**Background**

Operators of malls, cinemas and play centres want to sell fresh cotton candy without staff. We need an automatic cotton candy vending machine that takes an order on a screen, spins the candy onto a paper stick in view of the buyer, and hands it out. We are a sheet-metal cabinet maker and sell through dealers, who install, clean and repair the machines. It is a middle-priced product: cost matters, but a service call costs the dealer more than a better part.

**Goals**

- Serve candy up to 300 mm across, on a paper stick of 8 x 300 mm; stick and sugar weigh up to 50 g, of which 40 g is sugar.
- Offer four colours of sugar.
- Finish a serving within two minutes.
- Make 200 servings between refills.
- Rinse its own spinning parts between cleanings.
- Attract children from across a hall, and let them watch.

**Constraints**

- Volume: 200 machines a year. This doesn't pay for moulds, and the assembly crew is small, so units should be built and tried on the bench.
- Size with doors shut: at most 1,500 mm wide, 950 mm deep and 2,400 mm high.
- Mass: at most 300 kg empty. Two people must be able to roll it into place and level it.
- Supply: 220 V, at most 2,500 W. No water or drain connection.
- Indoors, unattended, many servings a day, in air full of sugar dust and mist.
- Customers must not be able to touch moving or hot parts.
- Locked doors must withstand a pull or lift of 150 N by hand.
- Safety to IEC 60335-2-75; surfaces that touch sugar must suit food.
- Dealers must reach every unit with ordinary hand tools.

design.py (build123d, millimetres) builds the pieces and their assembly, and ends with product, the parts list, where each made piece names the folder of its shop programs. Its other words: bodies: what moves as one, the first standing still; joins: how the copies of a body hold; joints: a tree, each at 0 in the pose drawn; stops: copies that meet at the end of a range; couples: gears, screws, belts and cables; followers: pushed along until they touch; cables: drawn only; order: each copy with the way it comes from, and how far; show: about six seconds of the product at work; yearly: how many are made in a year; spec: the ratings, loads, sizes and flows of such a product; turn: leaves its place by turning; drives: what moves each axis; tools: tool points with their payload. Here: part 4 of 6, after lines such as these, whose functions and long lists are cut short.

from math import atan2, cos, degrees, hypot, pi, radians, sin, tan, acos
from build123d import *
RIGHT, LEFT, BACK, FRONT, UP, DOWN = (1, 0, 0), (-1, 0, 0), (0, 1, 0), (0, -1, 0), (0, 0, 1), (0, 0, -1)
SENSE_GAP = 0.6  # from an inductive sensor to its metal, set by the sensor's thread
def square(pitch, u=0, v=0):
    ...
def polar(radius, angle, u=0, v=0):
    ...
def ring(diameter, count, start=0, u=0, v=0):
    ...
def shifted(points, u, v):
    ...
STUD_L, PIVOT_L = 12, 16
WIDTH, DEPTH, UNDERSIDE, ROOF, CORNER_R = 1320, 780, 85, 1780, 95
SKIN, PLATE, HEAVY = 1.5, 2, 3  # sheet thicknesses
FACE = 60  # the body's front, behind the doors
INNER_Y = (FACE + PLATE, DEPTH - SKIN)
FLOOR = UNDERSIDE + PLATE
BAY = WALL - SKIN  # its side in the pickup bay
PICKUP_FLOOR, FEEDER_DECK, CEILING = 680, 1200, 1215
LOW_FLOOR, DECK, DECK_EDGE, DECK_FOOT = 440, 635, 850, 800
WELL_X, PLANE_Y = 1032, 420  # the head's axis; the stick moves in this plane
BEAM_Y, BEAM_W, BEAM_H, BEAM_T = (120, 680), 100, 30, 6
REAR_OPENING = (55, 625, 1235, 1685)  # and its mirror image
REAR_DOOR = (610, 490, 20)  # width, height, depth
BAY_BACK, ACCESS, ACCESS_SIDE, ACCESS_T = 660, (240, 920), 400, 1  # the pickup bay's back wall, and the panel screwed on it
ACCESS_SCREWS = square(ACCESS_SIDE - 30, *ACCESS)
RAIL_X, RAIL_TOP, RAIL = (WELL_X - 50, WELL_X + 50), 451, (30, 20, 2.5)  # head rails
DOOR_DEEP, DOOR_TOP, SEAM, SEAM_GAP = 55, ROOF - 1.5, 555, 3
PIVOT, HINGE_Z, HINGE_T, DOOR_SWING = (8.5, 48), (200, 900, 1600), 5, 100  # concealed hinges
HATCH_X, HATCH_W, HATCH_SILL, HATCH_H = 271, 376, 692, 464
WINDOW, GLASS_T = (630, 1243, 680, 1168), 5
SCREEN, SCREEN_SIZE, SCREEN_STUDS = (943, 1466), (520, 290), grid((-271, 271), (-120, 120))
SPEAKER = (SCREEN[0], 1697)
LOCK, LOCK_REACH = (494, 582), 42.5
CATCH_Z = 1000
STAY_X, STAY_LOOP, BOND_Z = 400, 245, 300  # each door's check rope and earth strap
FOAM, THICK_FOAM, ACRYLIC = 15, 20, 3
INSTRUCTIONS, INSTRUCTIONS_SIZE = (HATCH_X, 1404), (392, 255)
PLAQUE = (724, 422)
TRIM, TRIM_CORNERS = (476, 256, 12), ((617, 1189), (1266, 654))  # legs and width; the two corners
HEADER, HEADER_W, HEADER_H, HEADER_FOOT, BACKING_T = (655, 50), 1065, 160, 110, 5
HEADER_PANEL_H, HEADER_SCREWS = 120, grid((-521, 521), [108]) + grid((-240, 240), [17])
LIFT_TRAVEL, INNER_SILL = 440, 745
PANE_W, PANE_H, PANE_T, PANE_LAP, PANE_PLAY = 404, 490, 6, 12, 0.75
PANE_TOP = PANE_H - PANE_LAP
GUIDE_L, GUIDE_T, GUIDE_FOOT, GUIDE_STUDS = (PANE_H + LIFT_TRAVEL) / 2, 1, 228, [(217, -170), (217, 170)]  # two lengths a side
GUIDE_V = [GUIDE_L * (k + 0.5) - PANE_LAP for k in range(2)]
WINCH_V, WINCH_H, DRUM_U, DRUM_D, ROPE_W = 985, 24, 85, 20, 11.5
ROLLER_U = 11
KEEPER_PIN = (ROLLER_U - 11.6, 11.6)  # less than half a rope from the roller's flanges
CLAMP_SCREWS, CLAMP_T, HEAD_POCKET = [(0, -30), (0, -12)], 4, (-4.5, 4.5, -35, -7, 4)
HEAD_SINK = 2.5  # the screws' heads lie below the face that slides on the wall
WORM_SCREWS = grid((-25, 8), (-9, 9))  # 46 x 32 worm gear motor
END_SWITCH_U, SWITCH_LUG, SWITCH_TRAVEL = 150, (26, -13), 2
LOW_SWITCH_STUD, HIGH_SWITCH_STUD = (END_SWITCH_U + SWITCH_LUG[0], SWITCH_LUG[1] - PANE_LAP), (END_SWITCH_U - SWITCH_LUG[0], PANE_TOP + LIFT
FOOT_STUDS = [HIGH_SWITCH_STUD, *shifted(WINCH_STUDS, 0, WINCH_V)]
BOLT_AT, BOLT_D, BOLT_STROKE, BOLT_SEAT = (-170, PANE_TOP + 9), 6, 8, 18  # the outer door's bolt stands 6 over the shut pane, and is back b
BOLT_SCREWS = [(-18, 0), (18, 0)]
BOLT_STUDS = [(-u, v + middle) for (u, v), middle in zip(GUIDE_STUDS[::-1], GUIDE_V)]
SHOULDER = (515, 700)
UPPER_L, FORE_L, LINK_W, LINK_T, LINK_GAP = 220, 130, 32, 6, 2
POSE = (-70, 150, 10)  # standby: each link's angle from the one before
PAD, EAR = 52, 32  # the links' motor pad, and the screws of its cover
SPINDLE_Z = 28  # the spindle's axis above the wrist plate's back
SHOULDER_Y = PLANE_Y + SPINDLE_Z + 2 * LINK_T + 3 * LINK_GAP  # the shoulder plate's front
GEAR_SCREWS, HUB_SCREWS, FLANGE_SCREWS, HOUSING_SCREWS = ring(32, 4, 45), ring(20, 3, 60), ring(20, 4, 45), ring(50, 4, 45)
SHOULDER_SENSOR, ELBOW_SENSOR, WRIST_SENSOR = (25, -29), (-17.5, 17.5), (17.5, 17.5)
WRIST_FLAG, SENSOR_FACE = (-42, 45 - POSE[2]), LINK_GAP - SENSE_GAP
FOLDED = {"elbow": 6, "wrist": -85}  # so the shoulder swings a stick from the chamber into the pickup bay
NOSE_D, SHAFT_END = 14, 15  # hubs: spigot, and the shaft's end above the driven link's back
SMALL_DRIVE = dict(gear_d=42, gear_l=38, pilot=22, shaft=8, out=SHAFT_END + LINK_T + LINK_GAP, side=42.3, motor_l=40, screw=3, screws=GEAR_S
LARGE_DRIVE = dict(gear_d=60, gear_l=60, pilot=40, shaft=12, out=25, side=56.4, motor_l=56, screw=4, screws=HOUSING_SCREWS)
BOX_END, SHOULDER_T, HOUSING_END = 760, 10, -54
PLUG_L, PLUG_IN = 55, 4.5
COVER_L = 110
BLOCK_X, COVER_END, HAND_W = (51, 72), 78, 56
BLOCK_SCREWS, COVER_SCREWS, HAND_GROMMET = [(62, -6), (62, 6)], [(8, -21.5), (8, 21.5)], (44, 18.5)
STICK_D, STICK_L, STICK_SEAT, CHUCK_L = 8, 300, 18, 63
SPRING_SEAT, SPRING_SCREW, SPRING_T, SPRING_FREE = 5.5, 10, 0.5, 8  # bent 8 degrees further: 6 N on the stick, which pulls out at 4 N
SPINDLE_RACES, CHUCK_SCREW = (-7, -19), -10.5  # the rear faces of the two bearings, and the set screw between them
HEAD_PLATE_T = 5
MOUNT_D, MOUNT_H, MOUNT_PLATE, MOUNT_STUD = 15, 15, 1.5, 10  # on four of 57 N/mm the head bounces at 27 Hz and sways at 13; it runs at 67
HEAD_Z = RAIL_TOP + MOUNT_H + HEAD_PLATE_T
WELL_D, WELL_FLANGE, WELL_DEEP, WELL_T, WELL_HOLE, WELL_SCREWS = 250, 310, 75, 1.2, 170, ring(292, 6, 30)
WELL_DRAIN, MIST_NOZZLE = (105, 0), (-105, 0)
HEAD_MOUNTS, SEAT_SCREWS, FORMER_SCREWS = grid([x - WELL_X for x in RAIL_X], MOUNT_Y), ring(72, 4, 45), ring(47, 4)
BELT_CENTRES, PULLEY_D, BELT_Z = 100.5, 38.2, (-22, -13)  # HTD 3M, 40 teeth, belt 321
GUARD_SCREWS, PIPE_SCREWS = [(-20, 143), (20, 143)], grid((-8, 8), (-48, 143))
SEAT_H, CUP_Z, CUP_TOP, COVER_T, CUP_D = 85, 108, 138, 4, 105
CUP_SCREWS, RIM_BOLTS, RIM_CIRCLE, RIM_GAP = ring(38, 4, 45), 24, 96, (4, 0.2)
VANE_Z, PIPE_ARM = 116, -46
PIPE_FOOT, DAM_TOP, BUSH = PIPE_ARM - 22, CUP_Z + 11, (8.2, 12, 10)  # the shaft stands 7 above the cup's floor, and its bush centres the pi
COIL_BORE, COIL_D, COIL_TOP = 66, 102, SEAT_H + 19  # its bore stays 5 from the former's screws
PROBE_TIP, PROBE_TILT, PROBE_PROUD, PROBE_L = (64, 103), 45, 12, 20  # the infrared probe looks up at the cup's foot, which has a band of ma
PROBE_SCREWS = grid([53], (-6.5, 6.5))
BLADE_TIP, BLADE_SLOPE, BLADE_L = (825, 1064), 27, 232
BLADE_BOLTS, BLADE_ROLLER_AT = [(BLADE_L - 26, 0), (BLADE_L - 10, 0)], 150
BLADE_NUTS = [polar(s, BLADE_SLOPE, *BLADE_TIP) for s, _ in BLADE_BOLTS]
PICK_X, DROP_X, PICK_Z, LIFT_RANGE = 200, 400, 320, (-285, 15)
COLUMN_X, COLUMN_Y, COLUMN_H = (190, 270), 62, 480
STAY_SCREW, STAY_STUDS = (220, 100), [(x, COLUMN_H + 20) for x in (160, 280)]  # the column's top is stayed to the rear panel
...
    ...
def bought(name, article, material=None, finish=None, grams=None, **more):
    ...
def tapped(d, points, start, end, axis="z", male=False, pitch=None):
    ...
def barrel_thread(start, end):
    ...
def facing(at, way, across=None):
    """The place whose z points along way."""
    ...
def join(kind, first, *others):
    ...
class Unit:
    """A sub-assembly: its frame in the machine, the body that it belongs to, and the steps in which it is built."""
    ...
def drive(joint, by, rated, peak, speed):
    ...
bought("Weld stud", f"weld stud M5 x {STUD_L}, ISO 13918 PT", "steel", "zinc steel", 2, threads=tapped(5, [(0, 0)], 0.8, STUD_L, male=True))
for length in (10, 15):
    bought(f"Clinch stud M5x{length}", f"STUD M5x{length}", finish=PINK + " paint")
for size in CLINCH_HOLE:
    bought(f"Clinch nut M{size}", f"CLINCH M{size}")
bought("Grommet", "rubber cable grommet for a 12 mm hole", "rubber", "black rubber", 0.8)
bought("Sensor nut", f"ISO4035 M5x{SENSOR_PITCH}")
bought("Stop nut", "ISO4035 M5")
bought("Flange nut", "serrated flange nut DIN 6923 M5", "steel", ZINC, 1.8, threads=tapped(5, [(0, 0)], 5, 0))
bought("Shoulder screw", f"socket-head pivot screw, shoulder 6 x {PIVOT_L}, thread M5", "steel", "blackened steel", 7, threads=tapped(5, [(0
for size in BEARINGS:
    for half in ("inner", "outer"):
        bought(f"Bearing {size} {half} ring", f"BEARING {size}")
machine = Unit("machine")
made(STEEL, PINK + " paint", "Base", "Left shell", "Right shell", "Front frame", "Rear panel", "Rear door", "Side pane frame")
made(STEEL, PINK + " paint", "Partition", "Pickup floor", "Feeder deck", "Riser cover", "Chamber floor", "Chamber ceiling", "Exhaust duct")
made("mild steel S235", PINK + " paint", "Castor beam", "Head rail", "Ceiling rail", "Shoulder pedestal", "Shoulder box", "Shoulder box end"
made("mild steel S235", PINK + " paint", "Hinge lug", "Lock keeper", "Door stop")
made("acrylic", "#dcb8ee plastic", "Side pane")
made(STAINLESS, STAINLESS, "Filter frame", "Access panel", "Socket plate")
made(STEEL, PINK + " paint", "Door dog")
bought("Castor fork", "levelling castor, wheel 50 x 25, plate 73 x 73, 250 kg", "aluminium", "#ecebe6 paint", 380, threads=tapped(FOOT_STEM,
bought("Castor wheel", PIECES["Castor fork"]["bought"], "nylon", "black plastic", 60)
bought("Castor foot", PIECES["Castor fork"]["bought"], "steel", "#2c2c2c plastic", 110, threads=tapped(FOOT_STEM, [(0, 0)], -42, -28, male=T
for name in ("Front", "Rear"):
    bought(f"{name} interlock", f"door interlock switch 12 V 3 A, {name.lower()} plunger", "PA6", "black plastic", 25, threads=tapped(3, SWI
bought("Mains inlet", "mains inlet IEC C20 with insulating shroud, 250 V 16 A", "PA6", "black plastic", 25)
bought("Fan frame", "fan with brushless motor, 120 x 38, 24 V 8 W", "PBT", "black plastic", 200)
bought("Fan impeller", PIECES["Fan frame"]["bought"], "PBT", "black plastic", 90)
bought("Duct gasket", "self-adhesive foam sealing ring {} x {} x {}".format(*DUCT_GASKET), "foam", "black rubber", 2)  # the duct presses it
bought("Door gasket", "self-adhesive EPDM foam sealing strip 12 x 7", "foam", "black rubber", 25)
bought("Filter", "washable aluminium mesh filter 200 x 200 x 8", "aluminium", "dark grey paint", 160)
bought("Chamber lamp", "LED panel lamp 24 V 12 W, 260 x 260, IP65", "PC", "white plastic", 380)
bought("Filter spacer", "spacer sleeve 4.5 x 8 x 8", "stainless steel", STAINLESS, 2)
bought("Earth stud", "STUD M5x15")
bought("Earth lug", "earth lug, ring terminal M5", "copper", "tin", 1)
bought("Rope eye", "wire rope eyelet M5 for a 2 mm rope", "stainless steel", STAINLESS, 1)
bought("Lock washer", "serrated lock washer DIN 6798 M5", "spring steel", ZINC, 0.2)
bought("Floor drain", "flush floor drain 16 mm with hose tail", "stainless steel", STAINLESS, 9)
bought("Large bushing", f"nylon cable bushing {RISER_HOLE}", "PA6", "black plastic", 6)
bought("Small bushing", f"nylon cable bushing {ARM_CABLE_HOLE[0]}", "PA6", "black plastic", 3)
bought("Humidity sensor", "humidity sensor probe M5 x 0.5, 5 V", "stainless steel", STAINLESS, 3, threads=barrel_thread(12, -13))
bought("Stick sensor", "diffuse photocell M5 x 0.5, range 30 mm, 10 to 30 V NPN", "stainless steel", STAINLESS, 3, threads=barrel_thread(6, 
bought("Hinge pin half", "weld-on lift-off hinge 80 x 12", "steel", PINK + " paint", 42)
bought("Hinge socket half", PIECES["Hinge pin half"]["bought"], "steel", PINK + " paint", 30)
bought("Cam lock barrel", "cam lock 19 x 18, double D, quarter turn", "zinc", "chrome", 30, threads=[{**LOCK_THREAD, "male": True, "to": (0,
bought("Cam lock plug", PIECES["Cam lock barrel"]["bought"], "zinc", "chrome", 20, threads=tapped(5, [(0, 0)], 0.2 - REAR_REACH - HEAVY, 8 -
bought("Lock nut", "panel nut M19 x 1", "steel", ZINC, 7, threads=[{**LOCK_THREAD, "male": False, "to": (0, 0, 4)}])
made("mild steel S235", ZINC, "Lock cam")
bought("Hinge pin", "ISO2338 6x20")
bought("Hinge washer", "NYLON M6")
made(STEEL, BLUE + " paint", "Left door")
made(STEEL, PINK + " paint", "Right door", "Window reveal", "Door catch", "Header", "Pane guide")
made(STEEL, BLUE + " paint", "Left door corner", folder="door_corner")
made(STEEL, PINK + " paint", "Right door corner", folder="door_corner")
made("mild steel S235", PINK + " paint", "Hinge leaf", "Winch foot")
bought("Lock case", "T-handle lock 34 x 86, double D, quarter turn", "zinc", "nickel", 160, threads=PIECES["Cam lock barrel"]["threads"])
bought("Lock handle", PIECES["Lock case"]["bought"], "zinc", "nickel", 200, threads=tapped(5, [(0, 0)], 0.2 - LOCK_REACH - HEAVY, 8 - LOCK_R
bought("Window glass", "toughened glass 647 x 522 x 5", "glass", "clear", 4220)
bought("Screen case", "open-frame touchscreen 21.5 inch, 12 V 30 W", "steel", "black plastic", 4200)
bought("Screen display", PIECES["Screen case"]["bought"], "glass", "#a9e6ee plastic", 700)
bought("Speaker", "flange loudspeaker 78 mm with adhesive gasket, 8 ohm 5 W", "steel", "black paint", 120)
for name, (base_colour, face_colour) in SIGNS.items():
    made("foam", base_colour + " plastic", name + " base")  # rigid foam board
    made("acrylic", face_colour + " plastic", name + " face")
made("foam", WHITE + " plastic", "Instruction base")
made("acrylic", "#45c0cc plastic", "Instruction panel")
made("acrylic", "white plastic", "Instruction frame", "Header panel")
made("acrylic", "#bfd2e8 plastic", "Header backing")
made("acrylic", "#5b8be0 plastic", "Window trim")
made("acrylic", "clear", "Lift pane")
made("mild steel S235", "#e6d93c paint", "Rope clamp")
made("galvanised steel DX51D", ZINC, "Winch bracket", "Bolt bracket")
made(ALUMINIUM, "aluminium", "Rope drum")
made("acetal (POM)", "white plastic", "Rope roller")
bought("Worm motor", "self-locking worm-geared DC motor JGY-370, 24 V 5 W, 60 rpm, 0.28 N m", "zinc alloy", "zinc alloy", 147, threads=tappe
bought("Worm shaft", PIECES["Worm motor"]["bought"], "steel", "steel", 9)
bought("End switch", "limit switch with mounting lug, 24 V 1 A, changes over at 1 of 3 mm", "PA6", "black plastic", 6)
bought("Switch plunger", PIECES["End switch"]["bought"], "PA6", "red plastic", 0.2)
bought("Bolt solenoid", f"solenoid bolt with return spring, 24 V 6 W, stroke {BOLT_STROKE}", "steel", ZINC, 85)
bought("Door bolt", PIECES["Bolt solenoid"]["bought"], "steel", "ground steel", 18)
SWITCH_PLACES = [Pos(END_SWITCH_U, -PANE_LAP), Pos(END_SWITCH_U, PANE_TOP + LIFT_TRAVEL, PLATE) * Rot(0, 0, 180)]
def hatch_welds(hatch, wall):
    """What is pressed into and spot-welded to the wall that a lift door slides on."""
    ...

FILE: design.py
def lift_door(hatch, name, bars, out, shared=(), **limits):
    """Pane, guides, end switches and winch; out is the rest of their way from the wall. The shared studs get their nuts later."""
    def way_in(rise):
        return [(0, 0, 13), (0, rise, 0), (0, 0, 100), *out]

    leaf = Unit(name + " leaf", hatch.frame * Pos(0, PANE_TOP, PANE_PLAY), name)
    pane = leaf.put("Lift pane")
    leaf.put("Rope clamp", Pos(0, 0, PANE_T))
    leaf.screws("ISO7380 M4x8", CLAMP_SCREWS, "z", HEAD_SINK, -1)
    hatch.mount(leaf, path=way_in(480))
    for v, rise, place, stud, level, end, proud in zip(GUIDE_V, (-40, 20), SWITCH_PLACES, (LOW_SWITCH_STUD, HIGH_SWITCH_STUD), (2, 2 + PLATE), ("shut", "open"), (0, SWITCH_TRAVEL)):
        for side in (1, -1):
            hatch.put("Pane guide", Pos(0, v) * Rot(0, 0, 90 - 90 * side), path=way_in(rise))
        hatch.pattern("Flange nut", [(side * a, v + b) for a, b in GUIDE_STUDS for side in (1, -1) if (side * a, v + b) not in shared], "z", GUIDE_T, 1, path=[(0, 0, 100), *out])
        switch, plunger = hatch.at(place), f"{name} {end} switch"
        pair = hatch.step([switch.copy("End switch"), switch.copy("Switch plunger", Pos(0, proud), plunger)], path=[(0, 0, 100), *out])
        switch.joint(plunger, (0, -5, 3.5), BACK, type="slide", range=[-proud, SWITCH_TRAVEL - proud])
        FOLLOWERS.append({"joint": plunger, "between": [pair[1], pane], "toward": 1})
        hatch.pattern("Flange nut", [stud], "z", level, 1, path=[(0, 0, 100), *out])
    winch = Unit(name + " winch", hatch.frame * Pos(0, WINCH_V), hatch.body)
    winch.clinch(winch.put("Winch bracket"), [KEEPER_PIN], "z", WINCH_H, -1)
    geared = Pos(DRUM_U, 0, WINCH_H + PLATE) * Rot(0, 0, 90) * Rot(180, 0, 0)
    motor = winch.step([winch.copy("Worm motor", geared), winch.copy("Worm shaft", geared, name + " drum")])
    winch.screws("ISO7380 M3x6", worm_screws(DRUM_U, 0, 90), "z", WINCH_H, -1)
    spool = winch.at(Pos(DRUM_U, 0) * Rot(0, 0, 90), name + " drum")
    spool.put("Rope drum", way=DOWN)
    spool.set_screw("ISO4026 M3x5", (7.5, 0, 18.5), RIGHT)
    winch.put("Rope roller", Pos(ROLLER_U, 0), DOWN, body=name + " roller")
    winch.pattern("Shoulder screw", [(ROLLER_U, 0)], "z", WINCH_H - PIVOT_L, -1)
    winch.nuts([(ROLLER_U, 0)], "z", WINCH_H + PLATE, 1)
    winch.screws("ISO4762 M4x20", [KEEPER_PIN], "z", WINCH_H + PLATE, 1)
    hatch.mount(winch, path=way_in(-30))
    hatch.pattern("Flange nut", FOOT_STUDS[1:], "z", 2 * PLATE, 1, path=[(0, 0, 100), *out])
    hatch.joint(name, (0, 0, PANE_PLAY + PANE_T / 2), BACK, type="slide", range=[0, LIFT_TRAVEL], **limits)
    winch.joint(name + " drum", (DRUM_U, 0, ROPE_W), DOWN)
    winch.joint(name + " roller", (ROLLER_U, 0, ROPE_W), DOWN)
    STOPS.extend({"joint": name, "at": at, "between": [pane, bar]} for at, bar in zip((0, LIFT_TRAVEL), bars))
    COUPLES.append({"follows": name + " drum", "drive": name, "ratio": 360 / (pi * (DRUM_D + 1)), "cable": True})
    drive(name, motor, 27, 60, 60)
    rope = [(name, hatch.point(0, PANE_TOP + 12, ROPE_W), hatch.way(BACK)), (hatch.body, winch.point(0, 0, ROPE_W), hatch.way(BACK)),
            (hatch.body, winch.point(*polar(ROLLER_U, 135, ROLLER_U, 0), ROPE_W), hatch.way((1, 1, 0))),
            (hatch.body, winch.point(ROLLER_U, ROLLER_U, ROPE_W), hatch.way(RIGHT)), (name + " drum", winch.point(DRUM_U, DRUM_D / 2 + 0.5, ROPE_W), hatch.way(RIGHT))]
    CABLES.append({"d": 1, "finish": "stainless steel", "through": rope})


def door_bolt(hatch):
    """Its spring holds it out over the shut pane, with or without power. It is wired across the winch's motor, and draws back while that runs."""
    bracket = Unit("door bolt", hatch.frame, hatch.body)
    bracket.clinch(bracket.put("Bolt bracket"), shifted(BOLT_SCREWS, *BOLT_AT), "z", BOLT_SEAT - PLATE, -1, 3)
    seat = bracket.at(Pos(*BOLT_AT, BOLT_SEAT))
    pair = seat.step([seat.copy("Bolt solenoid"), seat.copy("Door bolt", body="door bolt")])
    seat.screws("ISO7380 M3x6", BOLT_SCREWS, "z", 2, 1)
    hatch.mount(bracket, travel=100)
    hatch.nuts(BOLT_STUDS, "z", GUIDE_T + PLATE, 1)
    seat.joint("door bolt", (0, 0, 10), UP, type="slide", range=[0, BOLT_STROKE])
    STOPS.extend({"joint": "door bolt", "at": at, "between": pair} for at in (0, BOLT_STROKE))
    drive("door bolt", pair, 3, 6, 200)


def lock(door, name, case, spindle, reach):
    """Fits a lock from outside; its cam follows by lock_cam."""
    pair = door.step([door.copy(case), door.copy(spindle, body=name)], travel=60)
    door.pattern("Lock nut", [(0, 0)], "z", -SKIN, -1, 60)
    door.joint(name, (0, 0, 0), UP, range=[0, 90], holds_by=pair)


def lock_cam(door, name, reach):
    door.put("Lock cam", Pos(0, 0, -reach - HEAVY), DOWN, 40, name)
    door.at(Location(), name).screws("ISO7380 M5x8", [(0, 0)], "z", -reach - HEAVY, -1)


def layers(door, name, onto, at, level, foam=FOAM):
    """Glues a sign's base and face on; gives the face."""
    base = door.put(name + " base", Pos(*at, level))
    face = door.put(name + " face", Pos(*at, level + foam))
    join("glue", base, onto, face)
    return face


def door_studs(side):
    """The places of a front door's earth strap and check rope: each on the door, then on the frame."""
    x = 0 if side > 0 else WIDTH
    return {"Earth lug": (facing((x + 70 * side, SKIN, BOND_Z), BACK, DOWN), facing((x + 28 * side, FACE, BOND_Z), FRONT, DOWN)),
            "Rope eye": (facing((x + STAY_X * side, 30, DOOR_TOP - SKIN), DOWN, (-side, 0, 0)), facing((x + (STAY_X + 30) * side, FACE, ROOF - 16), FRONT, DOWN))}


def front_door(name, side, leaf_piece):
    """The welded door; side is 1 for the left one. Its hinge leaves are tacked in while they hang on their pins, with the door shimmed in its place."""
    door = Unit(name, body=name)
    tray = door.put(leaf_piece)
    x = 0 if side > 0 else WIDTH
    corner = facing((x + side * CORNER_R, DOOR_DEEP, DOOR_TOP - CORNER_R), FRONT, UP if side > 0 else RIGHT)
    join("weld", tray, door.put(leaf_piece + " corner", corner, (-side, 0, 1)))
    for z in HINGE_Z:
        place = Pos(x + side * PIVOT[0], PIVOT[1], z + 1.6 + HINGE_T * (side < 0)) * Rot(0, 180 * (side < 0), 0)
        join("weld", tray, door.put("Hinge leaf", place, BACK, 70))
    for piece, (place, _) in door_studs(side).items():
        door.weld_stud(tray, place)
        door.lug(place, piece)
    # The check rope comes taut just before the rim meets the hinge lugs, and takes a push; here the lugs end the range
    machine.joint(name, (x + side * PIVOT[0], PIVOT[1], HINGE_Z[0]), (0, 0, -side), range=[0, DOOR_SWING], holds_by="hand", lifts_off=True, after={"front lock": 90} if side > 0 else {"front lock": 90, "left door": DOOR_SWING})
    return door, door.at(facing((0, 0, 0), FRONT, RIGHT)), tray


def right_door():
    door, front, tray = front_door("right door", -1, "Right door")
    join("weld", tray, door.put("Door catch", Pos(0, 0, CATCH_Z), BACK))
    middle = (sum(WINDOW[:2]) / 2, sum(WINDOW[2:]) / 2)
    front.studs(tray, shifted(SCREEN_STUDS, *SCREEN), "z", 0, -1)
    for turn in (0, 180):
        join("weld", tray, front.put("Window reveal", Pos(*middle, -DOOR_DEEP) * Rot(0, 0, turn), DOWN, 70))
    join("glue", tray, front.put("Window glass", Pos(0, 0, -SKIN), DOWN, 70))
    front.step([front.copy(piece, Pos(*SCREEN, -SKIN)) for piece in ("Screen case", "Screen display")], DOWN, 80)
    join("glue", tray, front.put("Speaker", Pos(*SPEAKER, -SKIN), DOWN, 70))
    front.nuts(shifted(SCREEN_STUDS, *SCREEN), "z", -SKIN - 2, -1)
    layers(front, "Bezel", tray, SCREEN, 0)
    plaque = layers(front, "Plaque", tray, PLAQUE, 0)
    layers(front, "Small candy", plaque, (715, 436), FOAM + ACRYLIC)
    layers(front, "Name plate", plaque, (1036, 416), FOAM + ACRYLIC)
    layers(front, "Bee", tray, (670, 752), 0)
    layers(front, "Star", tray, (1243, 1153), 0)
    for corner, turn in zip(TRIM_CORNERS, (0, 180)):
        join("glue", tray, front.put("Window trim", Pos(*corner) * Rot(0, 0, turn)))
    return door


def left_door():
    door, front, tray = front_door("left door", 1, "Left door")
    hatch = door.at(facing((HATCH_X, SKIN, HATCH_SILL), BACK, LEFT))
    lift_door(hatch, "outer door", hatch_welds(hatch, tray), [], BOLT_STUDS, after={"door bolt": BOLT_STROKE})
    door_bolt(hatch)
    lock(front.at(Pos(*LOCK)), "front lock", "Lock case", "Lock handle", LOCK_REACH)
    lock_cam(front.at(Pos(*LOCK)), "front lock", LOCK_REACH)
    surround, level = layers(front, "Surround", tray, (HATCH_X, HATCH_SILL), 0), FOAM + ACRYLIC
    layers(front, "Heart", surround, (HATCH_X, 620), level)
    base = front.put("Instruction base", Pos(*INSTRUCTIONS, level))
    join("glue", base, surround, *[front.put(piece, Pos(*INSTRUCTIONS, level + FOAM)) for piece in ("Instruction frame", "Instruction panel")])
    return door


def header():
    unit = Unit("header", Pos(*HEADER, ROOF))
    stand, front = unit.put("Header"), unit.at(facing((0, 0, 0), FRONT, RIGHT))
    unit.clinch(stand, HEADER_SCREWS, "y", SKIN, 1, 3)
    panel = front.put("Header panel")
    front.screws("ISO7380 M3x8", HEADER_SCREWS, "z", ACRYLIC, 1)
    backing = front.put("Header backing", Pos(0, 0, ACRYLIC))
    join("glue", panel, backing)
    for name, at in (("Left emblem", (-358, 28)), ("Middle emblem", (-156, 28)), ("Right emblem", (98, 28)), ("Large candy", (374, 226))):
        layers(front, name, backing, at, ACRYLIC + BACKING_T, THICK_FOAM)
    return unit


made(ALUMINIUM, ANODISED, "Shoulder plate", "Upper link", "Forearm", "Wrist plate", "Chuck")
made(ALUMINIUM, "aluminium", "Shoulder housing", "Spindle block", "Bearing spacer")
made("stainless steel 303", STAINLESS, "Shoulder shaft", "Hub")
made("PA12", LIME, "Hub cap", "Motor cover", "Spindle cover")
made("stainless spring steel 301", STAINLESS, "Chuck spring", flexible=True)
# The motors hold 1.2 and 0.42 N m; the gearheads pass on nine tenths
for name, size, article, grams in (("Shoulder", LARGE_DRIVE, "23 x 56, 2.8 A, 20:1, 21 N m at its shaft", (520, 180, 650, 250)), ("Elbow", SMALL_DRIVE, "17 x 40, 1.7 A, 20:1, 7.5 N m at its shaft", (215, 65, 190, 70)),
                                   ("Wrist", SMALL_DRIVE, "17 x 40, 1.7 A, 10:1, 3.8 N m at its shaft", (215, 65, 180, 65))):
    article = "stepper with planetary gearbox, NEMA " + article
    bought(name + " stator", article, "laminated steel", "black paint", grams[0])
    bought(name + " rotor", article, "steel", "steel", grams[1])
    bought(name + " gearhead", article, "steel", "blackened steel", grams[2], threads=tapped(size["screw"], size["screws"], 0, -8))
    bought(name + " carrier", article, "steel", "ground steel", grams[3], threads=size is SMALL_DRIVE and tapped(3, [(0, 0)], size["out"], size["out"] - 8))
bought("Spindle motor", "hybrid stepper 35HS34, 1 A, 0.18 N m", "laminated steel", "black paint", 140, threads=tapped(3, square(26), 0, -4.5))
bought("Spindle rotor", PIECES["Spindle motor"]["bought"], "steel", "ground steel", 40)
bought("Shoulder seal", "shaft seal 26 x 37 x 7", "rubber NBR", "black rubber", 6)
bought("Hub seal", "shaft seal 14 x 22 x 4", "rubber NBR", "black rubber", 2)
bought("Shoulder circlip", "shaft circlip DIN 471 20 x 1.2", "spring steel", "blackened steel", 1.3)
bought("Home sensor", "inductive sensor M5 x 0.5, 18 long, range 1 mm on all metals, 10 to 30 V NPN", "stainless steel", STAINLESS, 2.5, threads=barrel_thread(0, -18))
bought("Arm socket", "circular connector M12 A, 8 pins, panel, front mount, 30 V, 2 A", "brass", "nickel", 16, threads=tapped(16, [(0, 0)], 0, -15, male=True) + tapped(12, [(0, 0)], 4, -PLUG_IN - 0.5))
bought("Socket nut", "panel nut M16 x 1.5", "brass", "nickel", 3, threads=tapped(16, [(0, 0)], 3, 0))
bought("Arm plug", "circular plug M12 A, 8 pins, straight, with cable gland, 30 V, 2 A", "PA6", "black plastic", 22, threads=tapped(12, [(0, 0)], PLUG_IN + 4, 0, male=True))
bought("Cable clip", "nylon P-clip 12 mm", "PA6", "black plastic", 1.5)
bought("Arm rest", "rubber buffer 20 x 15, stud M4", "rubber", "black rubber", 8, threads=tapped(4, [(0, 0)], 0, -6, male=True))
bought("Paper stick", f"paper stick {STICK_D} x {STICK_L}", "card", "white plastic", 6, prop=True)
ARM = facing((SHOULDER[0], SHOULDER_Y, SHOULDER[1]), FRONT, RIGHT)
UPPER = ARM * Pos(0, 0, LINK_GAP) * Rot(0, 0, POSE[0])
FORE = UPPER * Pos(UPPER_L, 0, LINK_T + LINK_GAP) * Rot(0, 0, POSE[1])
HAND = FORE * Pos(FORE_L, 0, LINK_T + LINK_GAP) * Rot(0, 0, POSE[2])
SPINDLE = HAND * facing((BLOCK_X[1], 0, SPINDLE_Z), RIGHT, UP)


def geared_stepper(seat, joint, turn, ratio, rating, travel, **limits):
    """The drive behind a seat; turn is where its shaft's flat points."""
    name = joint.capitalize()
    case, rotor_copy = seat.copy(name + " stator"), seat.copy(name + " rotor", body=joint + " rotor")
    carrier = seat.copy(name + " carrier", Rot(0, 0, turn), joint)
    seat.step([case, rotor_copy, seat.copy(name + " gearhead"), carrier], DOWN, travel)
    seat.joint(joint, (0, 0, 0), UP, **limits)
    seat.joint(joint + " rotor", (0, 0, 0), UP)
    COUPLES.append({"follows": joint + " rotor", "drive": joint, "ratio": ratio, "between": [rotor_copy, carrier], "unit": True})
    drive(joint, [case, rotor_copy], *rating)


def pitch_joint(parent, plate, length, sensor, child, child_piece, turn, ratio, rating, **limits):
    """A geared stepper behind the parent link, and the child link on its hub."""
    seat = parent.at(Pos(length, 0))
    geared_stepper(seat, child.body, turn, ratio, rating, 40, **limits)
    seat.screws("ISO10642 M3x12", GEAR_SCREWS, "z", LINK_T, 1)
    join("glue", plate, *seat.pattern("Home sensor", [sensor], "z", LINK_T + SENSOR_FACE, 1))  # screwed in with thread lock, as a nut has no room
    join("press", plate, seat.put("Hub seal", Pos(0, 0, 2)))
    join("press", seat.put("Motor cover", way=DOWN, travel=90), *seat.pattern("Grommet", [(0, 0)], "z", -COVER_L, -1))
    seat.screws("ISO4762 M3x8", [(-EAR, 0), (EAR, 0)], "z", -4, -1)
    child_plate = child.put(child_piece)
    child.put("Hub")
    child.screws("ISO4762 M3x14", HUB_SCREWS, "z", SHAFT_END, 1)
    child.set_screw("ISO4026 M4x8", (11.5, 0, 10.5), RIGHT)
    return child_plate


def hub_cap(unit):
    unit.put("Hub cap")
    unit.screws("ISO7380 M3x12", [(0, 0)], "z", 21, 1)


def arm():
    """The controller keeps the stick off the walls: elbow and wrist have room for their whole ranges only without one."""
    root = Unit("arm", ARM)
    root.put("Shoulder housing")
    root.bearing("6804", -17, UP, "shoulder")
    root.bearing("6804", -48, DOWN, "shoulder")
    turning = root.at(Rot(0, 0, POSE[0]), "shoulder")
    turning.put("Shoulder shaft", travel=70)
    turning.put("Shoulder circlip", Pos(0, 0, -49.25), in_place="opened")
    plate = root.put("Shoulder plate")
    join("press", plate, root.put("Shoulder seal", Pos(0, 0, -7)))
    geared_stepper(root.at(Pos(0, 0, HOUSING_END)), "shoulder", 90, 20, (11, 20, 60), 40, range=[0, 180], after={"inner door": LIFT_TRAVEL, **FOLDED})
    root.at(Location(), "shoulder").set_screw("ISO4026 M6x6", (0, 11, -35), BACK)
    root.screws("ISO10642 M4x60", HOUSING_SCREWS, "z", 0, 1)
    root.sensors("Home sensor", [SHOULDER_SENSOR], "z", SENSOR_FACE, 1, -SHOULDER_T)
    upper, fore, hand, spindle = (Unit("arm", frame, body, root.steps) for frame, body in ((UPPER, "shoulder"), (FORE, "elbow"), (HAND, "wrist"), (SPINDLE, "spindle")))
    upper_link = upper.put("Upper link")
    upper.screws("ISO4762 M3x12", FLANGE_SCREWS, "z", LINK_T, 1)
    hub_cap(upper)
    forearm = pitch_joint(upper, upper_link, UPPER_L, ELBOW_SENSOR, fore, "Forearm", POSE[1], 20, (3.8, 6, 90), range=[-234, 6], after={"inner door": LIFT_TRAVEL, "shoulder": 170, "wrist": FOLDED["wrist"]})
    hub_cap(fore)
    wrist_plate = pitch_joint(fore, forearm, FORE_L, WRIST_SENSOR, hand, "Wrist plate", POSE[2], 10, (1.9, 3, 90), range=[-165, 75], after={"inner door": LIFT_TRAVEL, "shoulder": 160, "elbow": -54})
    join("press", wrist_plate, *hand.pattern("Grommet", [HAND_GROMMET], "z", 0, -1))
    block = Unit("spindle drive", SPINDLE, "wrist")
    block.put("Spindle block")
    races = [block.bearing("6801", SPINDLE_RACES[0], DOWN, "spindle")[1]]
    chuck = block.at(Location(), "spindle")
    chuck_copy = chuck.put("Chuck")  # the front bearing's inner ring stands on a tube anvil in the block's open bore
    block.put("Bearing spacer", way=DOWN)
    races.append(block.bearing("6801", SPINDLE_RACES[1], DOWN, "spindle")[1])  # pressed on by its inner ring, to a depth stop, while the chuck stands on its mouth
    join("press", chuck_copy, *races)  # k5
    face = Pos(0, 0, BLOCK_X[0] - BLOCK_X[1])
    motor = block.step([block.copy("Spindle motor", face), chuck.copy("Spindle rotor", face)], DOWN)
    block.screws("ISO4762 M3x25", square(26), "z", 0, 1)
    chuck.set_screw("ISO4026 M3x4", (6, 0, CHUCK_SCREW), RIGHT)
    chuck.put("Chuck spring", way=RIGHT)
    chuck.screws("ISO7380 M2.5x5", [(0, SPRING_SCREW)], "x", SPRING_SEAT + SPRING_T, 1)
    hand.mount(block, travel=60)
    hand.screws("ISO10642 M4x12", BLOCK_SCREWS, "z", 0, -1)
    hand.put("Spindle cover", travel=60)
    hand.screws("ISO4762 M3x12", COVER_SCREWS, "z", LINK_T + 6, 1)
    block.joint("spindle", (0, 0, 0), UP)
    drive("spindle", motor, 0.09, 0.15, 3600)
    return root, chuck_copy


made(STAINLESS, STAINLESS, "Head plate", "Vane ring", "Pipe bracket", "Sugar pipe", "Well", "Well ring", "Blade bracket", "Sugar deflector", "Head shaft", "Probe bracket")
made("stainless steel 430", STAINLESS, "Head cup", "Head cover")  # magnetic, so that the coil heats the cup; the cover grows with it
made(STAINLESS, "#232025 paint", "Blade", "Roller bracket")
made(ALUMINIUM, "aluminium", "Head seat")
made("PPS-GF40", "#5a3a22 plastic", "Coil former", "Coil cover")  # they lie at the coil and under the hot cup; PPS lasts at 200 C and more
made("acetal (POM)", "black plastic", "Blade roller")
made(STEEL, PINK + " paint", "Motor guard")
bought("Ferrite ring", f"ferrite ring {COIL_D} x {COIL_BORE} x 5", "ferrite", "dark grey paint", 115)
bought("Induction coil", f"potted induction coil of litz wire {COIL_D} x {COIL_BORE} x 8, 1500 W, with pan sensor, type K thermocouple and thermal fuse", "copper", "copper", 190)
bought("Cup probe", "infrared temperature sensor M8 x 1, 0 to 300 C, 12 V, output 0 to 5 V", "stainless steel", STAINLESS, 8, threads=tapped(8, [(0, 0)], PROBE_PROUD, PROBE_PROUD - PROBE_L, male=True))
bought("Probe nut", "ISO4035 M8x1")
bought("Shaft bush", "carbon-graphite bush 8 x 12 x 10, food grade, 350 C", "carbon graphite", "dark grey paint", 1.1)
bought("Rinse tee", "push-in tee for 8 mm tube, with hose tail and a check valve in its branch", "stainless steel", STAINLESS, 40)
bought("Mount plate", f"rubber buffer mount {MOUNT_D} x {MOUNT_H} M4, two studs {MOUNT_STUD} mm", "zinc steel", ZINC, 2.9, threads=tapped(4, [(0, 0)], 0, -MOUNT_STUD, male=True))
bought("Mount rubber", PIECES["Mount plate"]["bought"], "rubber, 55 shore a", "black rubber", 2.4, flexible=True)
bought("Mount nut", "ISO10511 M4")
bought("Head motor", "brushless motor 57 x 75, 24 V 180 W, 4000 rpm, 0.43 N m, with Hall sensors", "steel", "black paint", 750, threads=tapped(4, square(47.14), 0, 7))
bought("Head rotor", PIECES["Head motor"]["bought"], "steel", "ground steel", 250)
for name, shaft in (("Head pulley", 15), ("Motor pulley", 8)):
    bought(name, f"timing pulley HTD 3M, 40 teeth, 9 mm belt, bore {shaft}", "aluminium", "aluminium", 55, threads=tapped(4, [(0, -29)], 13, shaft / 2, "x"))
bought("Head belt", "timing belt HTD 3M, 321 long, 9 wide", "rubber", "black rubber", 8)
bought("Head circlip", "shaft circlip DIN 471 17 x 1", "spring steel", "blackened steel", 0.8)
bought("Mist nozzle", "side-jet nozzle M8 x 1 with hose tail", "stainless steel", STAINLESS, 20, threads=tapped(8, [(0, 0)], 0, -10, male=True))
bought("Nozzle nut", "ISO4035 M8x1")
bought("Funnel", "stainless funnel 76 mm", "stainless steel", STAINLESS, 45)
HEAD = Pos(WELL_X, PLANE_Y, HEAD_Z)
HEAD_LUG = facing((-50, 135, 0), UP, BACK)

def head():
    """The bearings have C3 play and high-temperature grease. Cup and cover are balanced as a set, and their screws have food-grade thread lock."""
    unit = Unit("head unit", HEAD)
    turning, motor_side = unit.at(Location(), "head"), unit.at(Pos(0, BELT_CENTRES), "head motor")
    unit.weld_stud(unit.put("Head plate"), HEAD_LUG)
    unit.lug(HEAD_LUG)
    seat = unit.put("Head seat")
    unit.screws("ISO4762 M5x16", SEAT_SCREWS, "z", 8, 1)
    low, high = unit.bearing("6003", -3, DOWN, "head"), unit.bearing("6003", SEAT_H - 10, UP, "head")
    join("press", seat, low[0])
    probe = Unit("cup probe", HEAD)
    probe.put("Probe bracket")
    probe.at(PROBE).put("Cup probe", way=DOWN)
    for level, side in ((0, 1), (-PLATE, -1)):
        probe.at(PROBE).pattern("Probe nut", [(0, 0)], "z", level, side, 15)
    unit.mount(probe, RIGHT)
    unit.screws("ISO7380 M4x6", PROBE_SCREWS, "z", PLATE, 1)
    former = unit.put("Coil former")
    unit.screws("ISO10642 M4x20", FORMER_SCREWS, "z", SEAT_H + 13, 1)  # with high-temperature thread lock
    ferrite = unit.put("Ferrite ring", Pos(0, 0, SEAT_H + 6))
    coil = unit.put("Induction coil", Pos(0, 0, SEAT_H + 11))
    # Ferrite, coil and cover are bonded with neutral-cure silicone for 250 C; on the former it is a bead round the ferrite's rim, so that the former can grow under it.
    join("glue", ferrite, former, coil)
    join("glue", coil, unit.put("Coil cover"))
    shaft = turning.put("Head shaft", travel=160)
    join("press", shaft, high[1], turning.put("Shaft bush", Pos(0, 0, DAM_TOP - BUSH[2])))  # k5 in the bearing
    turning.put("Head circlip", Pos(0, 0, -4.05), in_place="opened")
    motor = unit.step([unit.copy("Head motor", Pos(0, BELT_CENTRES)), motor_side.copy("Head rotor")], travel=120)
    unit.screws("ISO7380 M4x10", square(47.14, 0, BELT_CENTRES), "z", -HEAD_PLATE_T, -1)
    pulleys = [turning.put("Head pulley", way=DOWN), motor_side.put("Motor pulley", way=DOWN)]
    turning.set_screw("ISO4026 M4x5", (12.5, 0, -29), RIGHT)
    motor_side.set_screw("ISO4026 M4x8", (12, 0, -29), RIGHT)
    belt = unit.put("Head belt", in_place="wound")
    unit.put("Motor guard", way=BACK, travel=100)
    unit.screws("ISO7380 M4x6", GUARD_SCREWS, "z", SKIN, 1)
    feed = Unit("feed pipe", HEAD)
    join("weld", feed.put("Pipe bracket"), feed.put("Sugar pipe", travel=40))
    unit.mount(feed, DOWN, 200)
    unit.screws("ISO7380 M4x6", PIPE_SCREWS, "z", -HEAD_PLATE_T - PLATE, -1)
    cup, lid = Unit("cup", HEAD, "head"), Unit("cup cover", HEAD, "head")
    join("weld", cup.put("Head cup"), cup.put("Vane ring", Pos(0, 0, VANE_Z)))
    lid.put("Head cover")
    lid.put("Sugar deflector", way=DOWN)
    lid.screws("ISO4017 M5x12", [(0, 0)], "z", CUP_TOP + COVER_T, 1)
    turning.mount(cup)
    turning.screws("ISO4762 M5x10", CUP_SCREWS, "z", CUP_Z + 4, 1)
    turning.mount(lid)
    turning.screws("ISO4017 M4x10", ring(RIM_CIRCLE, RIM_BOLTS), "z", CUP_TOP + COVER_T, 1)
    unit.joint("head", (0, 0, SEAT_H / 2), UP)
    unit.joint("head motor", (0, BELT_CENTRES, 30), UP)
    COUPLES.append({"follows": "head motor", "drive": "head", "between": pulleys[::-1], "belt": belt})
    drive("head", motor, 0.4, 0.9, 24000)
    return unit


def well():
    unit = Unit("well", Pos(WELL_X, PLANE_Y, DECK))
    join("weld", unit.put("Well"), unit.put("Well ring", Pos(0, 0, WELL_T - WELL_DEEP), travel=90))
    unit.put("Mist nozzle", Pos(*MIST_NOZZLE, WELL_T - WELL_DEEP), travel=110)
    unit.pattern("Nozzle nut", [MIST_NOZZLE], "z", -WELL_DEEP, -1)
    return unit


def blade():
    unit = Unit("blade", facing((BLADE_TIP[0], PLANE_Y, BLADE_TIP[1]), FRONT, RIGHT) * Rot(0, 0, BLADE_SLOPE))
    join("weld", unit.put("Blade"), unit.put("Roller bracket", Pos(BLADE_ROLLER_AT, 0)))
    axle = unit.at(facing((BLADE_ROLLER_AT, 3.5, 17), LEFT))
    axle.put("Blade roller", body="blade roller")
    axle.put("Shoulder screw", Pos(0, 0, PIVOT_L))
    axle.nuts([(0, 0)], "z", -PLATE, -1)
    axle.joint("blade roller", (0, 0, PIVOT_L / 2), UP)
    unit.at(unit.frame.inverse()).nutted("Blade bracket", BACK, (BLADE_NUTS, "y", PLANE_Y + 1 + HEAVY, 1))
    unit.screws("ISO7380 M4x8", BLADE_BOLTS, "z", 1, 1)
    return unit


made("mild steel S235", ZINC, "Lift column", "Traverse beam", "Turn bracket", "Column stay")
made(STAINLESS, STAINLESS, "Bin front", "Bin back", "Left slope", "Right slope", "Roller shroud", "Stick trough", "Ejector bracket", "Roller plate", "Trough bracket", "Stick wiper")
made("acetal (POM)", "white plastic", "Stick roller")
made(ALUMINIUM, "aluminium", "Gripper", "Ejector hub")
bought("Feeder motor", "hybrid stepper 42HS48, 2 A, 0.55 N m", "laminated steel", "black paint", 280, threads=tapped(3, square(31), 0, -4.5))
bought("Feeder rotor", PIECES["Feeder motor"]["bought"], "steel", "ground steel", 80)
for name, length, screw_l, size, rail in (("Lift", 48, 360, MGN15, "15, standard, 350 long, 4.61 kN"), ("Traverse", 40, 300, MGN12, "12, standard, 250 long, 2.84 kN")):
    article = f"hybrid stepper 42HS{length}, 2 A, with lead screw Tr8 x 8 of {screw_l} and its nut"
    bought(name + " motor", article, "laminated steel", "black paint", 6 * length, threads=tapped(3, square(31), 0, -4.5))
    bought(name + " screw", article, "stainless steel", "ground steel", 180)
    bought(name + " nut", article, "brass", "brass", 14)
    bought(name + " rail", "profile rail and carriage miniature " + rail, "bearing steel", "ground steel", round(size["length"] * size["w"] * size["h"] * 0.007))
    bought(name + " carriage", PIECES[name + " rail"]["bought"], "bearing steel", "ground steel", 4 * size["w"], threads=tapped(3, carriage_holes(size), size["top"], size["top"] - 4))
bought("Long sensor", "inductive sensor M5 x 0.5, 25 long, range 1 mm, 10 to 30 V NPN", "stainless steel", STAINLESS, 3, threads=barrel_thread(0, -25))
bought("Ball plunger", f"ball plunger M5 x {PLUNGER_L}, slot, stainless, light spring 1 to 4.9 N", "stainless steel", STAINLESS, 1.2, threads=tapped(5, [(0, 0)], 0, -PLUNGER_L, male=True))
bought("Ejector finger", "ISO2338 4x60")
FEEDER = Pos(0, PLANE_Y, FEEDER_DECK)
TROUGH_CELL = facing((PICK_X, BIN_WALLS[1], TROUGH_Z - 14), FRONT, DOWN)
CHUCK_CELL = facing((DROP_X, PLANE_Y + 28, FEEDER_DECK - PLATE), DOWN, BACK)
PHOTOCELL = ("Stick sensor", [(0, PHOTOCELL_H)], "x", 0, -1, PLATE)


def stepper(seat, joint, span, turn=0):
    """A NEMA 17 stepper behind a seat; turn is where its shaft's flat points."""
    motor = seat.step([seat.copy("Feeder motor"), seat.copy("Feeder rotor", Rot(0, 0, turn), joint)], DOWN)
    seat.screws("ISO7380 M3x6", square(31), "z", HEAVY, 1)
    seat.joint(joint, (0, 0, 0), UP, range=span)
    drive(joint, motor, 0.27, 0.5, 90)


def lead_screw(seat, nut_seat_unit, joint, newtons):
    """The motor with its screw, threaded through the nut on the moving piece."""
    name = joint.capitalize()
    nut = nut_seat_unit.put(name + " nut", travel=15)
    nut_seat_unit.screws("ISO7380 M3x6", NUT_SCREWS, "z", 3.5, 1)
    motor = seat.step([seat.copy(name + " motor"), seat.copy(name + " screw", body=joint + " screw")], DOWN, 370)
    seat.screws("ISO7380 M3x6", square(31), "z", HEAVY, 1)
    seat.joint(joint + " screw", (0, 0, 0), UP)
    COUPLES.append({"follows": joint + " screw", "drive": joint, "ratio": 360 / 8, "between": [motor[1], nut], "unit": True})
    drive(joint, motor, newtons, 2 * newtons, 100)


def linear_guide(face, joint, size, offset, screws):
    name = joint.capitalize()
    pair = face.step([face.copy(name + " rail"), face.copy(name + " carriage", Pos(offset, 0), joint)])
    face.screws("ISO4762 M3x8", [(u, 0) for u in screws], "z", size["h"] - 4.5, 1)
    return pair[1]


def feeder():
    unit = Unit("feeder", FEEDER)
    lift, traverse = unit.at(Location(), "lift"), unit.at(Location(), "traverse")
    unit.clinch(unit.put("Lift column"), [STAY_SCREW], "z", COLUMN_H - HEAVY, -1)
    carriage = linear_guide(unit.at(facing((LIFT_RAIL_X, COLUMN_Y, LIFT_RAIL_Z), FRONT, UP)), "lift", MGN15, LIFT_CARRIAGE_Z - LIFT_RAIL_Z, LIFT_RAIL_SCREWS)
    stops = unit.screws("ISO4762 M5x6", LIFT_STOPS, "y", COLUMN_Y, -1)
    STOPS.extend({"joint": "lift", "at": at, "between": [carriage, stop]} for at, stop in zip(LIFT_RANGE, stops))
    unit.pattern("Stop nut", LIFT_STOPS, "y", COLUMN_Y + HEAVY, 1)
    unit.sensors("Long sensor", [LIFT_SENSOR], "y", BEAM_FACE + HEAVY + SENSE_GAP, -1, COLUMN_Y + HEAVY)
    lift.put("Traverse beam", way=FRONT, travel=80)
    lift.screws("ISO7380 M3x6", [(LIFT_RAIL_X + v, LIFT_CARRIAGE_Z + u) for u, v in carriage_holes(MGN15)], "y", BEAM_FACE, -1)
    lead_screw(unit.at(facing((*LIFT_SCREW, COLUMN_H), DOWN, RIGHT)), lift.at(facing((*LIFT_SCREW, BEAM_TOP - HEAVY), DOWN, RIGHT)), "lift", 70)
    carriage = linear_guide(lift.at(facing((TRAVERSE_RAIL_X, BEAM_FACE, TRAVERSE_RAIL_Z), FRONT, RIGHT)), "traverse", MGN12, CARRIAGE_X - TRAVERSE_RAIL_X, TRAVERSE_RAIL_SCREWS)
    stops = lift.screws("ISO4762 M5x6", TRAVERSE_STOPS, "y", BEAM_FACE, -1)
    STOPS.extend({"joint": "traverse", "at": at, "between": [carriage, stop]} for at, stop in zip((0, DROP_X - PICK_X), stops))
    lift.pattern("Stop nut", TRAVERSE_STOPS, "y", BEAM_FACE + HEAVY, 1)
    lift.sensors("Long sensor", [TRAVERSE_SENSOR], "y", BRACKET_FACE + HEAVY + SENSE_GAP, -1, BEAM_FACE + HEAVY)
    traverse.put("Turn bracket", way=FRONT, travel=80)
    traverse.screws("ISO7380 M3x6", carriage_holes(MGN12, CARRIAGE_X, TRAVERSE_RAIL_Z), "y", BRACKET_FACE, -1)
    lead_screw(lift.at(facing((BEAM_X[0], *TRAVERSE_SCREW), RIGHT, BACK)), traverse.at(facing((TURN_FACE + HEAVY, *TRAVERSE_SCREW), RIGHT, BACK)), "traverse", 55)
    stepper(traverse.at(facing((TURN_FACE, 0, PICK_Z), RIGHT, BACK)), "turn", [0, 90], 90)
    traverse.sensors("Home sensor", [TURN_SENSOR], "x", PICK_X - 10 - SENSE_GAP, 1, TURN_FACE)
    gripper = unit.at(facing((PICK_X, 0, PICK_Z), FRONT, RIGHT), "turn")
    gripper.put("Gripper", way=RIGHT)
    gripper.set_screw("ISO4026 M4x8", (0, 10, 0), BACK)
    gripper.pattern("Ball plunger", [(0, PLUNGER_AT)], "y", STICK_D / 2 - 0.3 + BALL_OUT + PLUNGER_L, 1)
    unit.joint("lift", (LIFT_RAIL_X, COLUMN_Y - 8, LIFT_CARRIAGE_Z), UP, type="slide", range=list(LIFT_RANGE), after={"traverse": DROP_X - PICK_X})
    lift.joint("traverse", (CARRIAGE_X, BEAM_FACE - 6, TRAVERSE_RAIL_Z), RIGHT, type="slide", range=[0, DROP_X - PICK_X])
    return unit


def stick_bin():
    unit = Unit("stick bin", FEEDER)
    front = unit.put("Bin front")
    between = [unit.put(piece, place, BACK, 20) for piece, place in (("Ejector bracket", Location()), ("Roller shroud", Pos(PICK_X, 0, ROLLER_Z)), ("Left slope", Location()), ("Right slope", Location()))]
    join("weld", between[-1], unit.put("Stick wiper", Pos(WIPER_TIP[0], 0, WIPER_TIP[1]) * Rot(0, -SLOPE, 0), travel=120))
    wall = Unit("bin back with studs", FEEDER)
    back = wall.put("Bin back")
    wall.studs(back, ROLLER_STUDS, "y", BIN_WALLS[1], 1)
    join("weld", back, wall.at(TROUGH_CELL).put("Trough bracket"))
    unit.mount(wall, BACK)
    trough = unit.put("Stick trough", Pos(PICK_X, 0, TROUGH_Z), path=[(0, 0, 12), (150, 0, 0)])
    join("weld", front, trough, *between)
    join("weld", back, trough, *between[1:])
    unit.at(TROUGH_CELL).sensors(*PHOTOCELL)
    seat = unit.at(facing((TURN_FACE, *EJECTOR), RIGHT, DOWN))
    stepper(seat, "ejector", [-EJECTOR_SWING, 0], EJECTOR_LEAN)
    unit.sensors("Long sensor", [EJECTOR_SENSOR], "x", PICK_X - 2 - SENSE_GAP, 1, TURN_FACE)
    lever = seat.at(Pos(0, 0, PICK_X - TURN_FACE) * Rot(0, 0, EJECTOR_LEAN), "ejector")
    hub = lever.put("Ejector hub")
    lever.set_screw("ISO4026 M4x6", (8, 0, 0), RIGHT)
    join("press", hub, lever.put("Ejector finger", facing((-3.5, 0, 0), LEFT), LEFT, 90))
    roller = unit.at(facing((PICK_X, ROLLER_Y[0], ROLLER_Z), BACK, LEFT), "bin roller")
    geared = facing((PICK_X, BIN_WALLS[0], ROLLER_Z), BACK, RIGHT)
    motor = unit.step([unit.copy("Worm motor", geared), unit.copy("Worm shaft", geared * Rot(0, 0, 180), "bin roller")], FRONT)
    unit.screws("ISO7380 M3x6", shifted(WORM_SCREWS, PICK_X, ROLLER_Z), "y", BIN_WALLS[0] + PLATE, 1)
    roller.put("Stick roller", travel=320)
    unit.put("Roller plate", way=BACK)
    unit.nuts(ROLLER_STUDS, "y", BIN_WALLS[1] + 2 * PLATE, 1)
    roller.set_screw("ISO4026 M4x16", (18.5, 0, 5), RIGHT)
    roller.put("Shoulder screw", Pos(0, 0, ROLLER_Y[1] - ROLLER_Y[0] - JOURNAL_DEEP + PIVOT_L))
    unit.joint("bin roller", (PICK_X, sum(ROLLER_Y) / 2, ROLLER_Z), BACK)
    drive("bin roller", motor, 0.28, 0.6, 360)
    return unit


made(STAINLESS, STAINLESS, "Dispenser stand", "Hopper back", "Hopper cheek", "Hopper chute", "Injector", "Injector stub", "Injector nozzle")
made("acetal (POM)", "white plastic", "Metering gear")
made("galvanised steel DX51D", ZINC, "Electrical panel", "Breaker box")
made("FR4", "black plastic", "Control board", "Protection board")
made("FR4", "green plastic", "Relay board")
made(STEEL, PINK + " paint", "Panel rail")
CANISTER = "vending ingredient canister 4 L with auger, cap and keyhole pegs"
bought("Canister", CANISTER, "PP", "#e4e8ea plastic", 330)
bought("Canister cap", CANISTER, "PP", "white plastic", 10)
bought("Auger", CANISTER, "stainless steel", STAINLESS, 70)
bought("Thumb screw", "knurled thumb screw DIN 464 M4 x 8", "stainless steel", STAINLESS, 8, threads=tapped(4, [(0, 0)], 0, -8, male=True))
bought("Metering motor", "spur-geared DC motor JGB37-520, 24 V 7 W, 12 rpm, 1 N m", "steel", "nickel", 175, threads=tapped(3, METER_SCREWS, 0, -5))
bought("Metering shaft", PIECES["Metering motor"]["bought"], "steel", "steel", 10)
bought("Blower", "vane blower 24 V 40 W, 35 L/min at 0.2 bar, with pressure switch", "PA6", "black plastic", 450)
bought("Water pump", "diaphragm water pump 24 V 12 W", "PA6", "black plastic", 260)
bought("Air pump", "diaphragm air pump 24 V 8 W", "PA6", "white plastic", 170)
bought("Atomiser", "ultrasonic atomiser with float valve, 24 V 20 W", "PP", "white plastic", 320, threads=tapped(8, ATOMISER_PORTS, 80, 77))
bought("Supply tee", "tee M8 x 1 with two hose tails", "acetal", "white plastic", 5, threads=tapped(8, [(0, 0)], 0, -5, male=True))
bought("Check valve", "check valve M8 x 1 with hose tail", "acetal", "white plastic", 4, threads=tapped(8, [(0, 0)], 0, -5, male=True))
TANKS = {"Clean": CLEAN_TANK, "Waste": WASTE_TANK}
for name, article, finish, grams in (("Clean", "jerrycan 20 L, food grade", "#dfe9f2 plastic", 1000), ("Waste", "jerrycan 5 L", "white plastic", 320)):
    neck = TANKS[name][0][2]
    bought(name + " tank", article, "HDPE", finish, grams, threads=tapped(NECK_D, [(0, 0)], neck, neck - 12, male=True, pitch=4))
    bought(name + " cap", f"can cap with float switch 24 V 0.5 A, stem {TANK_CAPS[name][0]}", "PP", "black plastic", 45, threads=tapped(NECK_D, [(0, 0)], 0, -12, pitch=4))
for kind, article, grams in (("Large", "stepper driver DM542, 24 V, 4.2 A", 260), ("Small", "stepper driver DM420, 24 V, 2.2 A", 90)):
    bought(kind + " driver", article, "aluminium", "black paint", grams)
    bought(kind + " driver terminals", article, "PA6", "#2f9e63 plastic", 20)
bought("Drive supply", "switching supply S-600-24 with terminal cover, on mounting feet, 24 V 25 A, 600 W", "aluminium", "aluminium", 950)
bought("Logic supply", "switching supply LRS-75-12 with terminal cover, on mounting feet, 12 V 6 A, 72 W", "aluminium", "aluminium", 270)
bought("Induction driver", "induction heating driver 220 V 1500 W with fan and terminal cover", "aluminium", "black paint", 700)
bought("Head driver", "brushless motor driver 24 V 15 A with brake input", "aluminium", "black paint", 200)
bought("Contactor", "finger-safe contactor 4 pole 25 A, coil 12 V", "PA6", "light grey plastic", 330)
bought("Fuse block", "covered blade fuse block 32 V, three ways: 10, 10 and 15 A", "PA6", "black plastic", 60)
bought("Breaker", "residual-current breaker with overload, 2 pole 16 A 30 mA", "PA6", "white plastic", 210)
bought("Service display", "serial service display 3.5 inch, 12 V", "ABS", "light grey plastic", 110)
bought("Computer", "Android computer board 110 x 85 with 4G, 12 V 10 W", "FR4", "#24476e plastic", 110)
bought("Wire duct", f"slotted wire duct 22 x 40 x {DUCT_L}", "PVC", "#6f8fbf plastic", 70)
bought("Board standoff", f"STANDOFF M3x{STANDOFF_L}")
PANEL = facing((*PANEL_AT, CEILING + PLATE), BACK, LEFT)
PANEL_LUG = facing((40, 70, -PLATE), DOWN, FRONT)
DISPENSER = Pos(*STAND, CEILING + PLATE + STAND_H)


def hopper():
    unit = Unit("hopper", DISPENSER)
    back, chute = unit.put("Hopper back"), unit.put("Hopper chute", way=FRONT)
    body = unit.put("Injector", Pos(0, SPOUT_Y, HOPPER_FOOT), DOWN)
    join("weld", body, chute, *[unit.put(piece, facing((x, SPOUT_Y, HOPPER_FOOT - 17), way), way) for piece, x, way in (("Injector stub", 6, RIGHT), ("Injector nozzle", 2, LEFT))])
    join("weld", chute, back, unit.put("Hopper cheek", Pos(0, -PLATE - HOPPER_DEEP), FRONT))
    return unit


def dispenser():
    unit = Unit("dispenser", DISPENSER)
    stand = unit.put("Dispenser stand")
    unit.clinch(stand, HOPPER_SCREWS, "y", PLATE, 1)
    drivers = []
    for k, x in enumerate(CANISTER_X, 1):
        seat = unit.at(facing((x, STAND_D - PLATE, METER_Z), BACK, UP))
        turning = seat.at(Location(), f"metering motor {k}")
        motor = seat.step([seat.copy("Metering motor"), turning.copy("Metering shaft")], path=[(0, 0, -25), (-80, 0, 0)])
        seat.screws("ISO7380 M3x6", METER_SCREWS, "z", PLATE, 1)
        drivers.append(turning.put("Metering gear", Pos(0, 0, 5)))
        turning.set_screw("ISO4026 M3x6", (8.5, 0, 17), RIGHT)
        seat.joint(f"metering motor {k}", (0, 0, 0), UP)
        drive(f"auger {k}", motor, 0.95, 1.5, 72)  # 6.4 g a turn: a serving in 31 s
    return unit, stand, drivers


def canister(k, x, stand, driver):
    unit = Unit(f"canister {k}", DISPENSER * Pos(x, 0))
    auger = unit.at(facing((0, 0, AUGER_Z), BACK, UP) * Rot(0, 0, 180 / TEETH), f"auger {k}")
    box = unit.step([unit.copy("Canister"), unit.copy("Canister cap", Pos(0, 45, 290)), auger.copy("Auger")])[0]
    gear = auger.put("Metering gear", Pos(0, 0, STAND_D + 3))
    auger.set_screw("ISO4026 M3x6", (8.5, 0, STAND_D + 15), RIGHT)
    unit.joint(f"auger {k}", (0, STAND_D / 2, AUGER_Z), BACK)
    COUPLES.append({"follows": f"metering motor {k}", "drive": f"auger {k}", "ratio": -1, "between": [driver, gear]})
    join("rests", box, stand)
    return unit

def electrical_panel():
    unit = Unit("electrical panel", PANEL)
    panel = unit.put("Electrical panel")
    for name, (at, size) in BOARDS.items():
        join("press", panel, *unit.step([unit.copy("Board standoff", Pos(*p, -PLATE)) for p in board_holes(name, at)], DOWN, 20))
    unit.clinch(panel, panel_screws(), "z", -PLATE, -1)
    front = -PLATE - BREAKER_BOX[4]
    box = unit.nutted("Breaker box", DOWN, ([p for at, size in BOX_UNITS.values() for p in ears(at, size)], "z", front + PLATE, 1))
    join("weld", panel, box)  # spot welds
    join("press", box, *unit.pattern("Grommet", [BOX_GROMMET], "y", BREAKER_BOX[2], -1))
    unit.weld_stud(panel, PANEL_LUG)
    unit.lug(PANEL_LUG)
    join("press", panel, unit.put("Small bushing", Pos(*PANEL_HOLE)))
    for piece, (at, size) in BOX_UNITS.items():
        unit.put(piece, facing((*at, front), DOWN, LEFT), DOWN, 70)
        unit.screws("ISO7380 M4x8", ears(at, size), "z", front - 4, -1)
    for name, (at, size) in BOARDS.items():
        unit.put(name, Pos(*at, STANDOFF_L - PLATE))
        unit.screws("ISO7380 M3x6", board_holes(name, at), "z", STANDOFF_L - PLATE + BOARD_T, 1)
    for number, v in enumerate(DRIVER_V, 1):
        unit.step([unit.copy(driver_kind(number) + piece, Pos(DRIVER_U, v)) for piece in (" driver", " driver terminals")], travel=100)
    for name, (at, size) in MODULES.items():
        unit.put(name, Pos(*at), travel=100)
    unit.step([unit.copy("Wire duct", Pos(u, PANEL_SIZE[1] / 2)) for u in DUCT_U], travel=100)
    unit.screws("ISO7380 M4x8", panel_screws(), "z", 4, 1)
    return unit


# ---------------------------------------------------------------- order of assembly
OUT_FRONT, OUT_BACK = (0, -900, 0), (0, 400, 0)
chamber, pickup_bay, tank_bay, pump_bay, feeder_bay, service_bay = (machine.through(*at) for at in ((900, 900), (250, 930), (250, 500), (None, 300), (340, 1260), (1000, 1500)))
REAR_SIDES = (("left rear", 0, 1), ("right rear", WIDTH, -1))
REAR_Z = sum(REAR_OPENING[2:]) / 2
# Earth straps
CEILING_LUG, RAIL_LUG = facing((1280, 560, CEILING + PLATE), UP, LEFT), facing((RAIL_X[0], 640, RAIL_TOP), UP, FRONT)
REAR_LUGS = {name: (facing((x + 80 * side, DEPTH + REAR_DOOR[2] - SKIN, REAR_Z), FRONT, DOWN), facing((x + 30 * side, INNER_Y[1], REAR_Z), FRONT, DOWN)) for name, x, side in REAR_SIDES}

# The welded cabinet
base = machine.put("Base")
join("weld", base, *[machine.put("Castor beam", Pos(0, y, FLOOR)) for y in BEAM_Y], machine.nutted("Pump tray", UP, (pump_screws(), "z", TRAY_H - PLATE, -1), place=Pos(*PUMP_TRAY, FLOOR)))
partition = machine.put("Partition", travel=60)
join("weld", base, partition)
inner_hatch = machine.at(facing((BAY, PLANE_Y, INNER_SILL), LEFT, FRONT))
inner_bars = hatch_welds(inner_hatch, partition)
pickup_floor = machine.put("Pickup floor", way=LEFT)
bay_back = machine.nutted("Riser cover", LEFT, (ACCESS_SCREWS, "y", BAY_BACK + SKIN, 1))
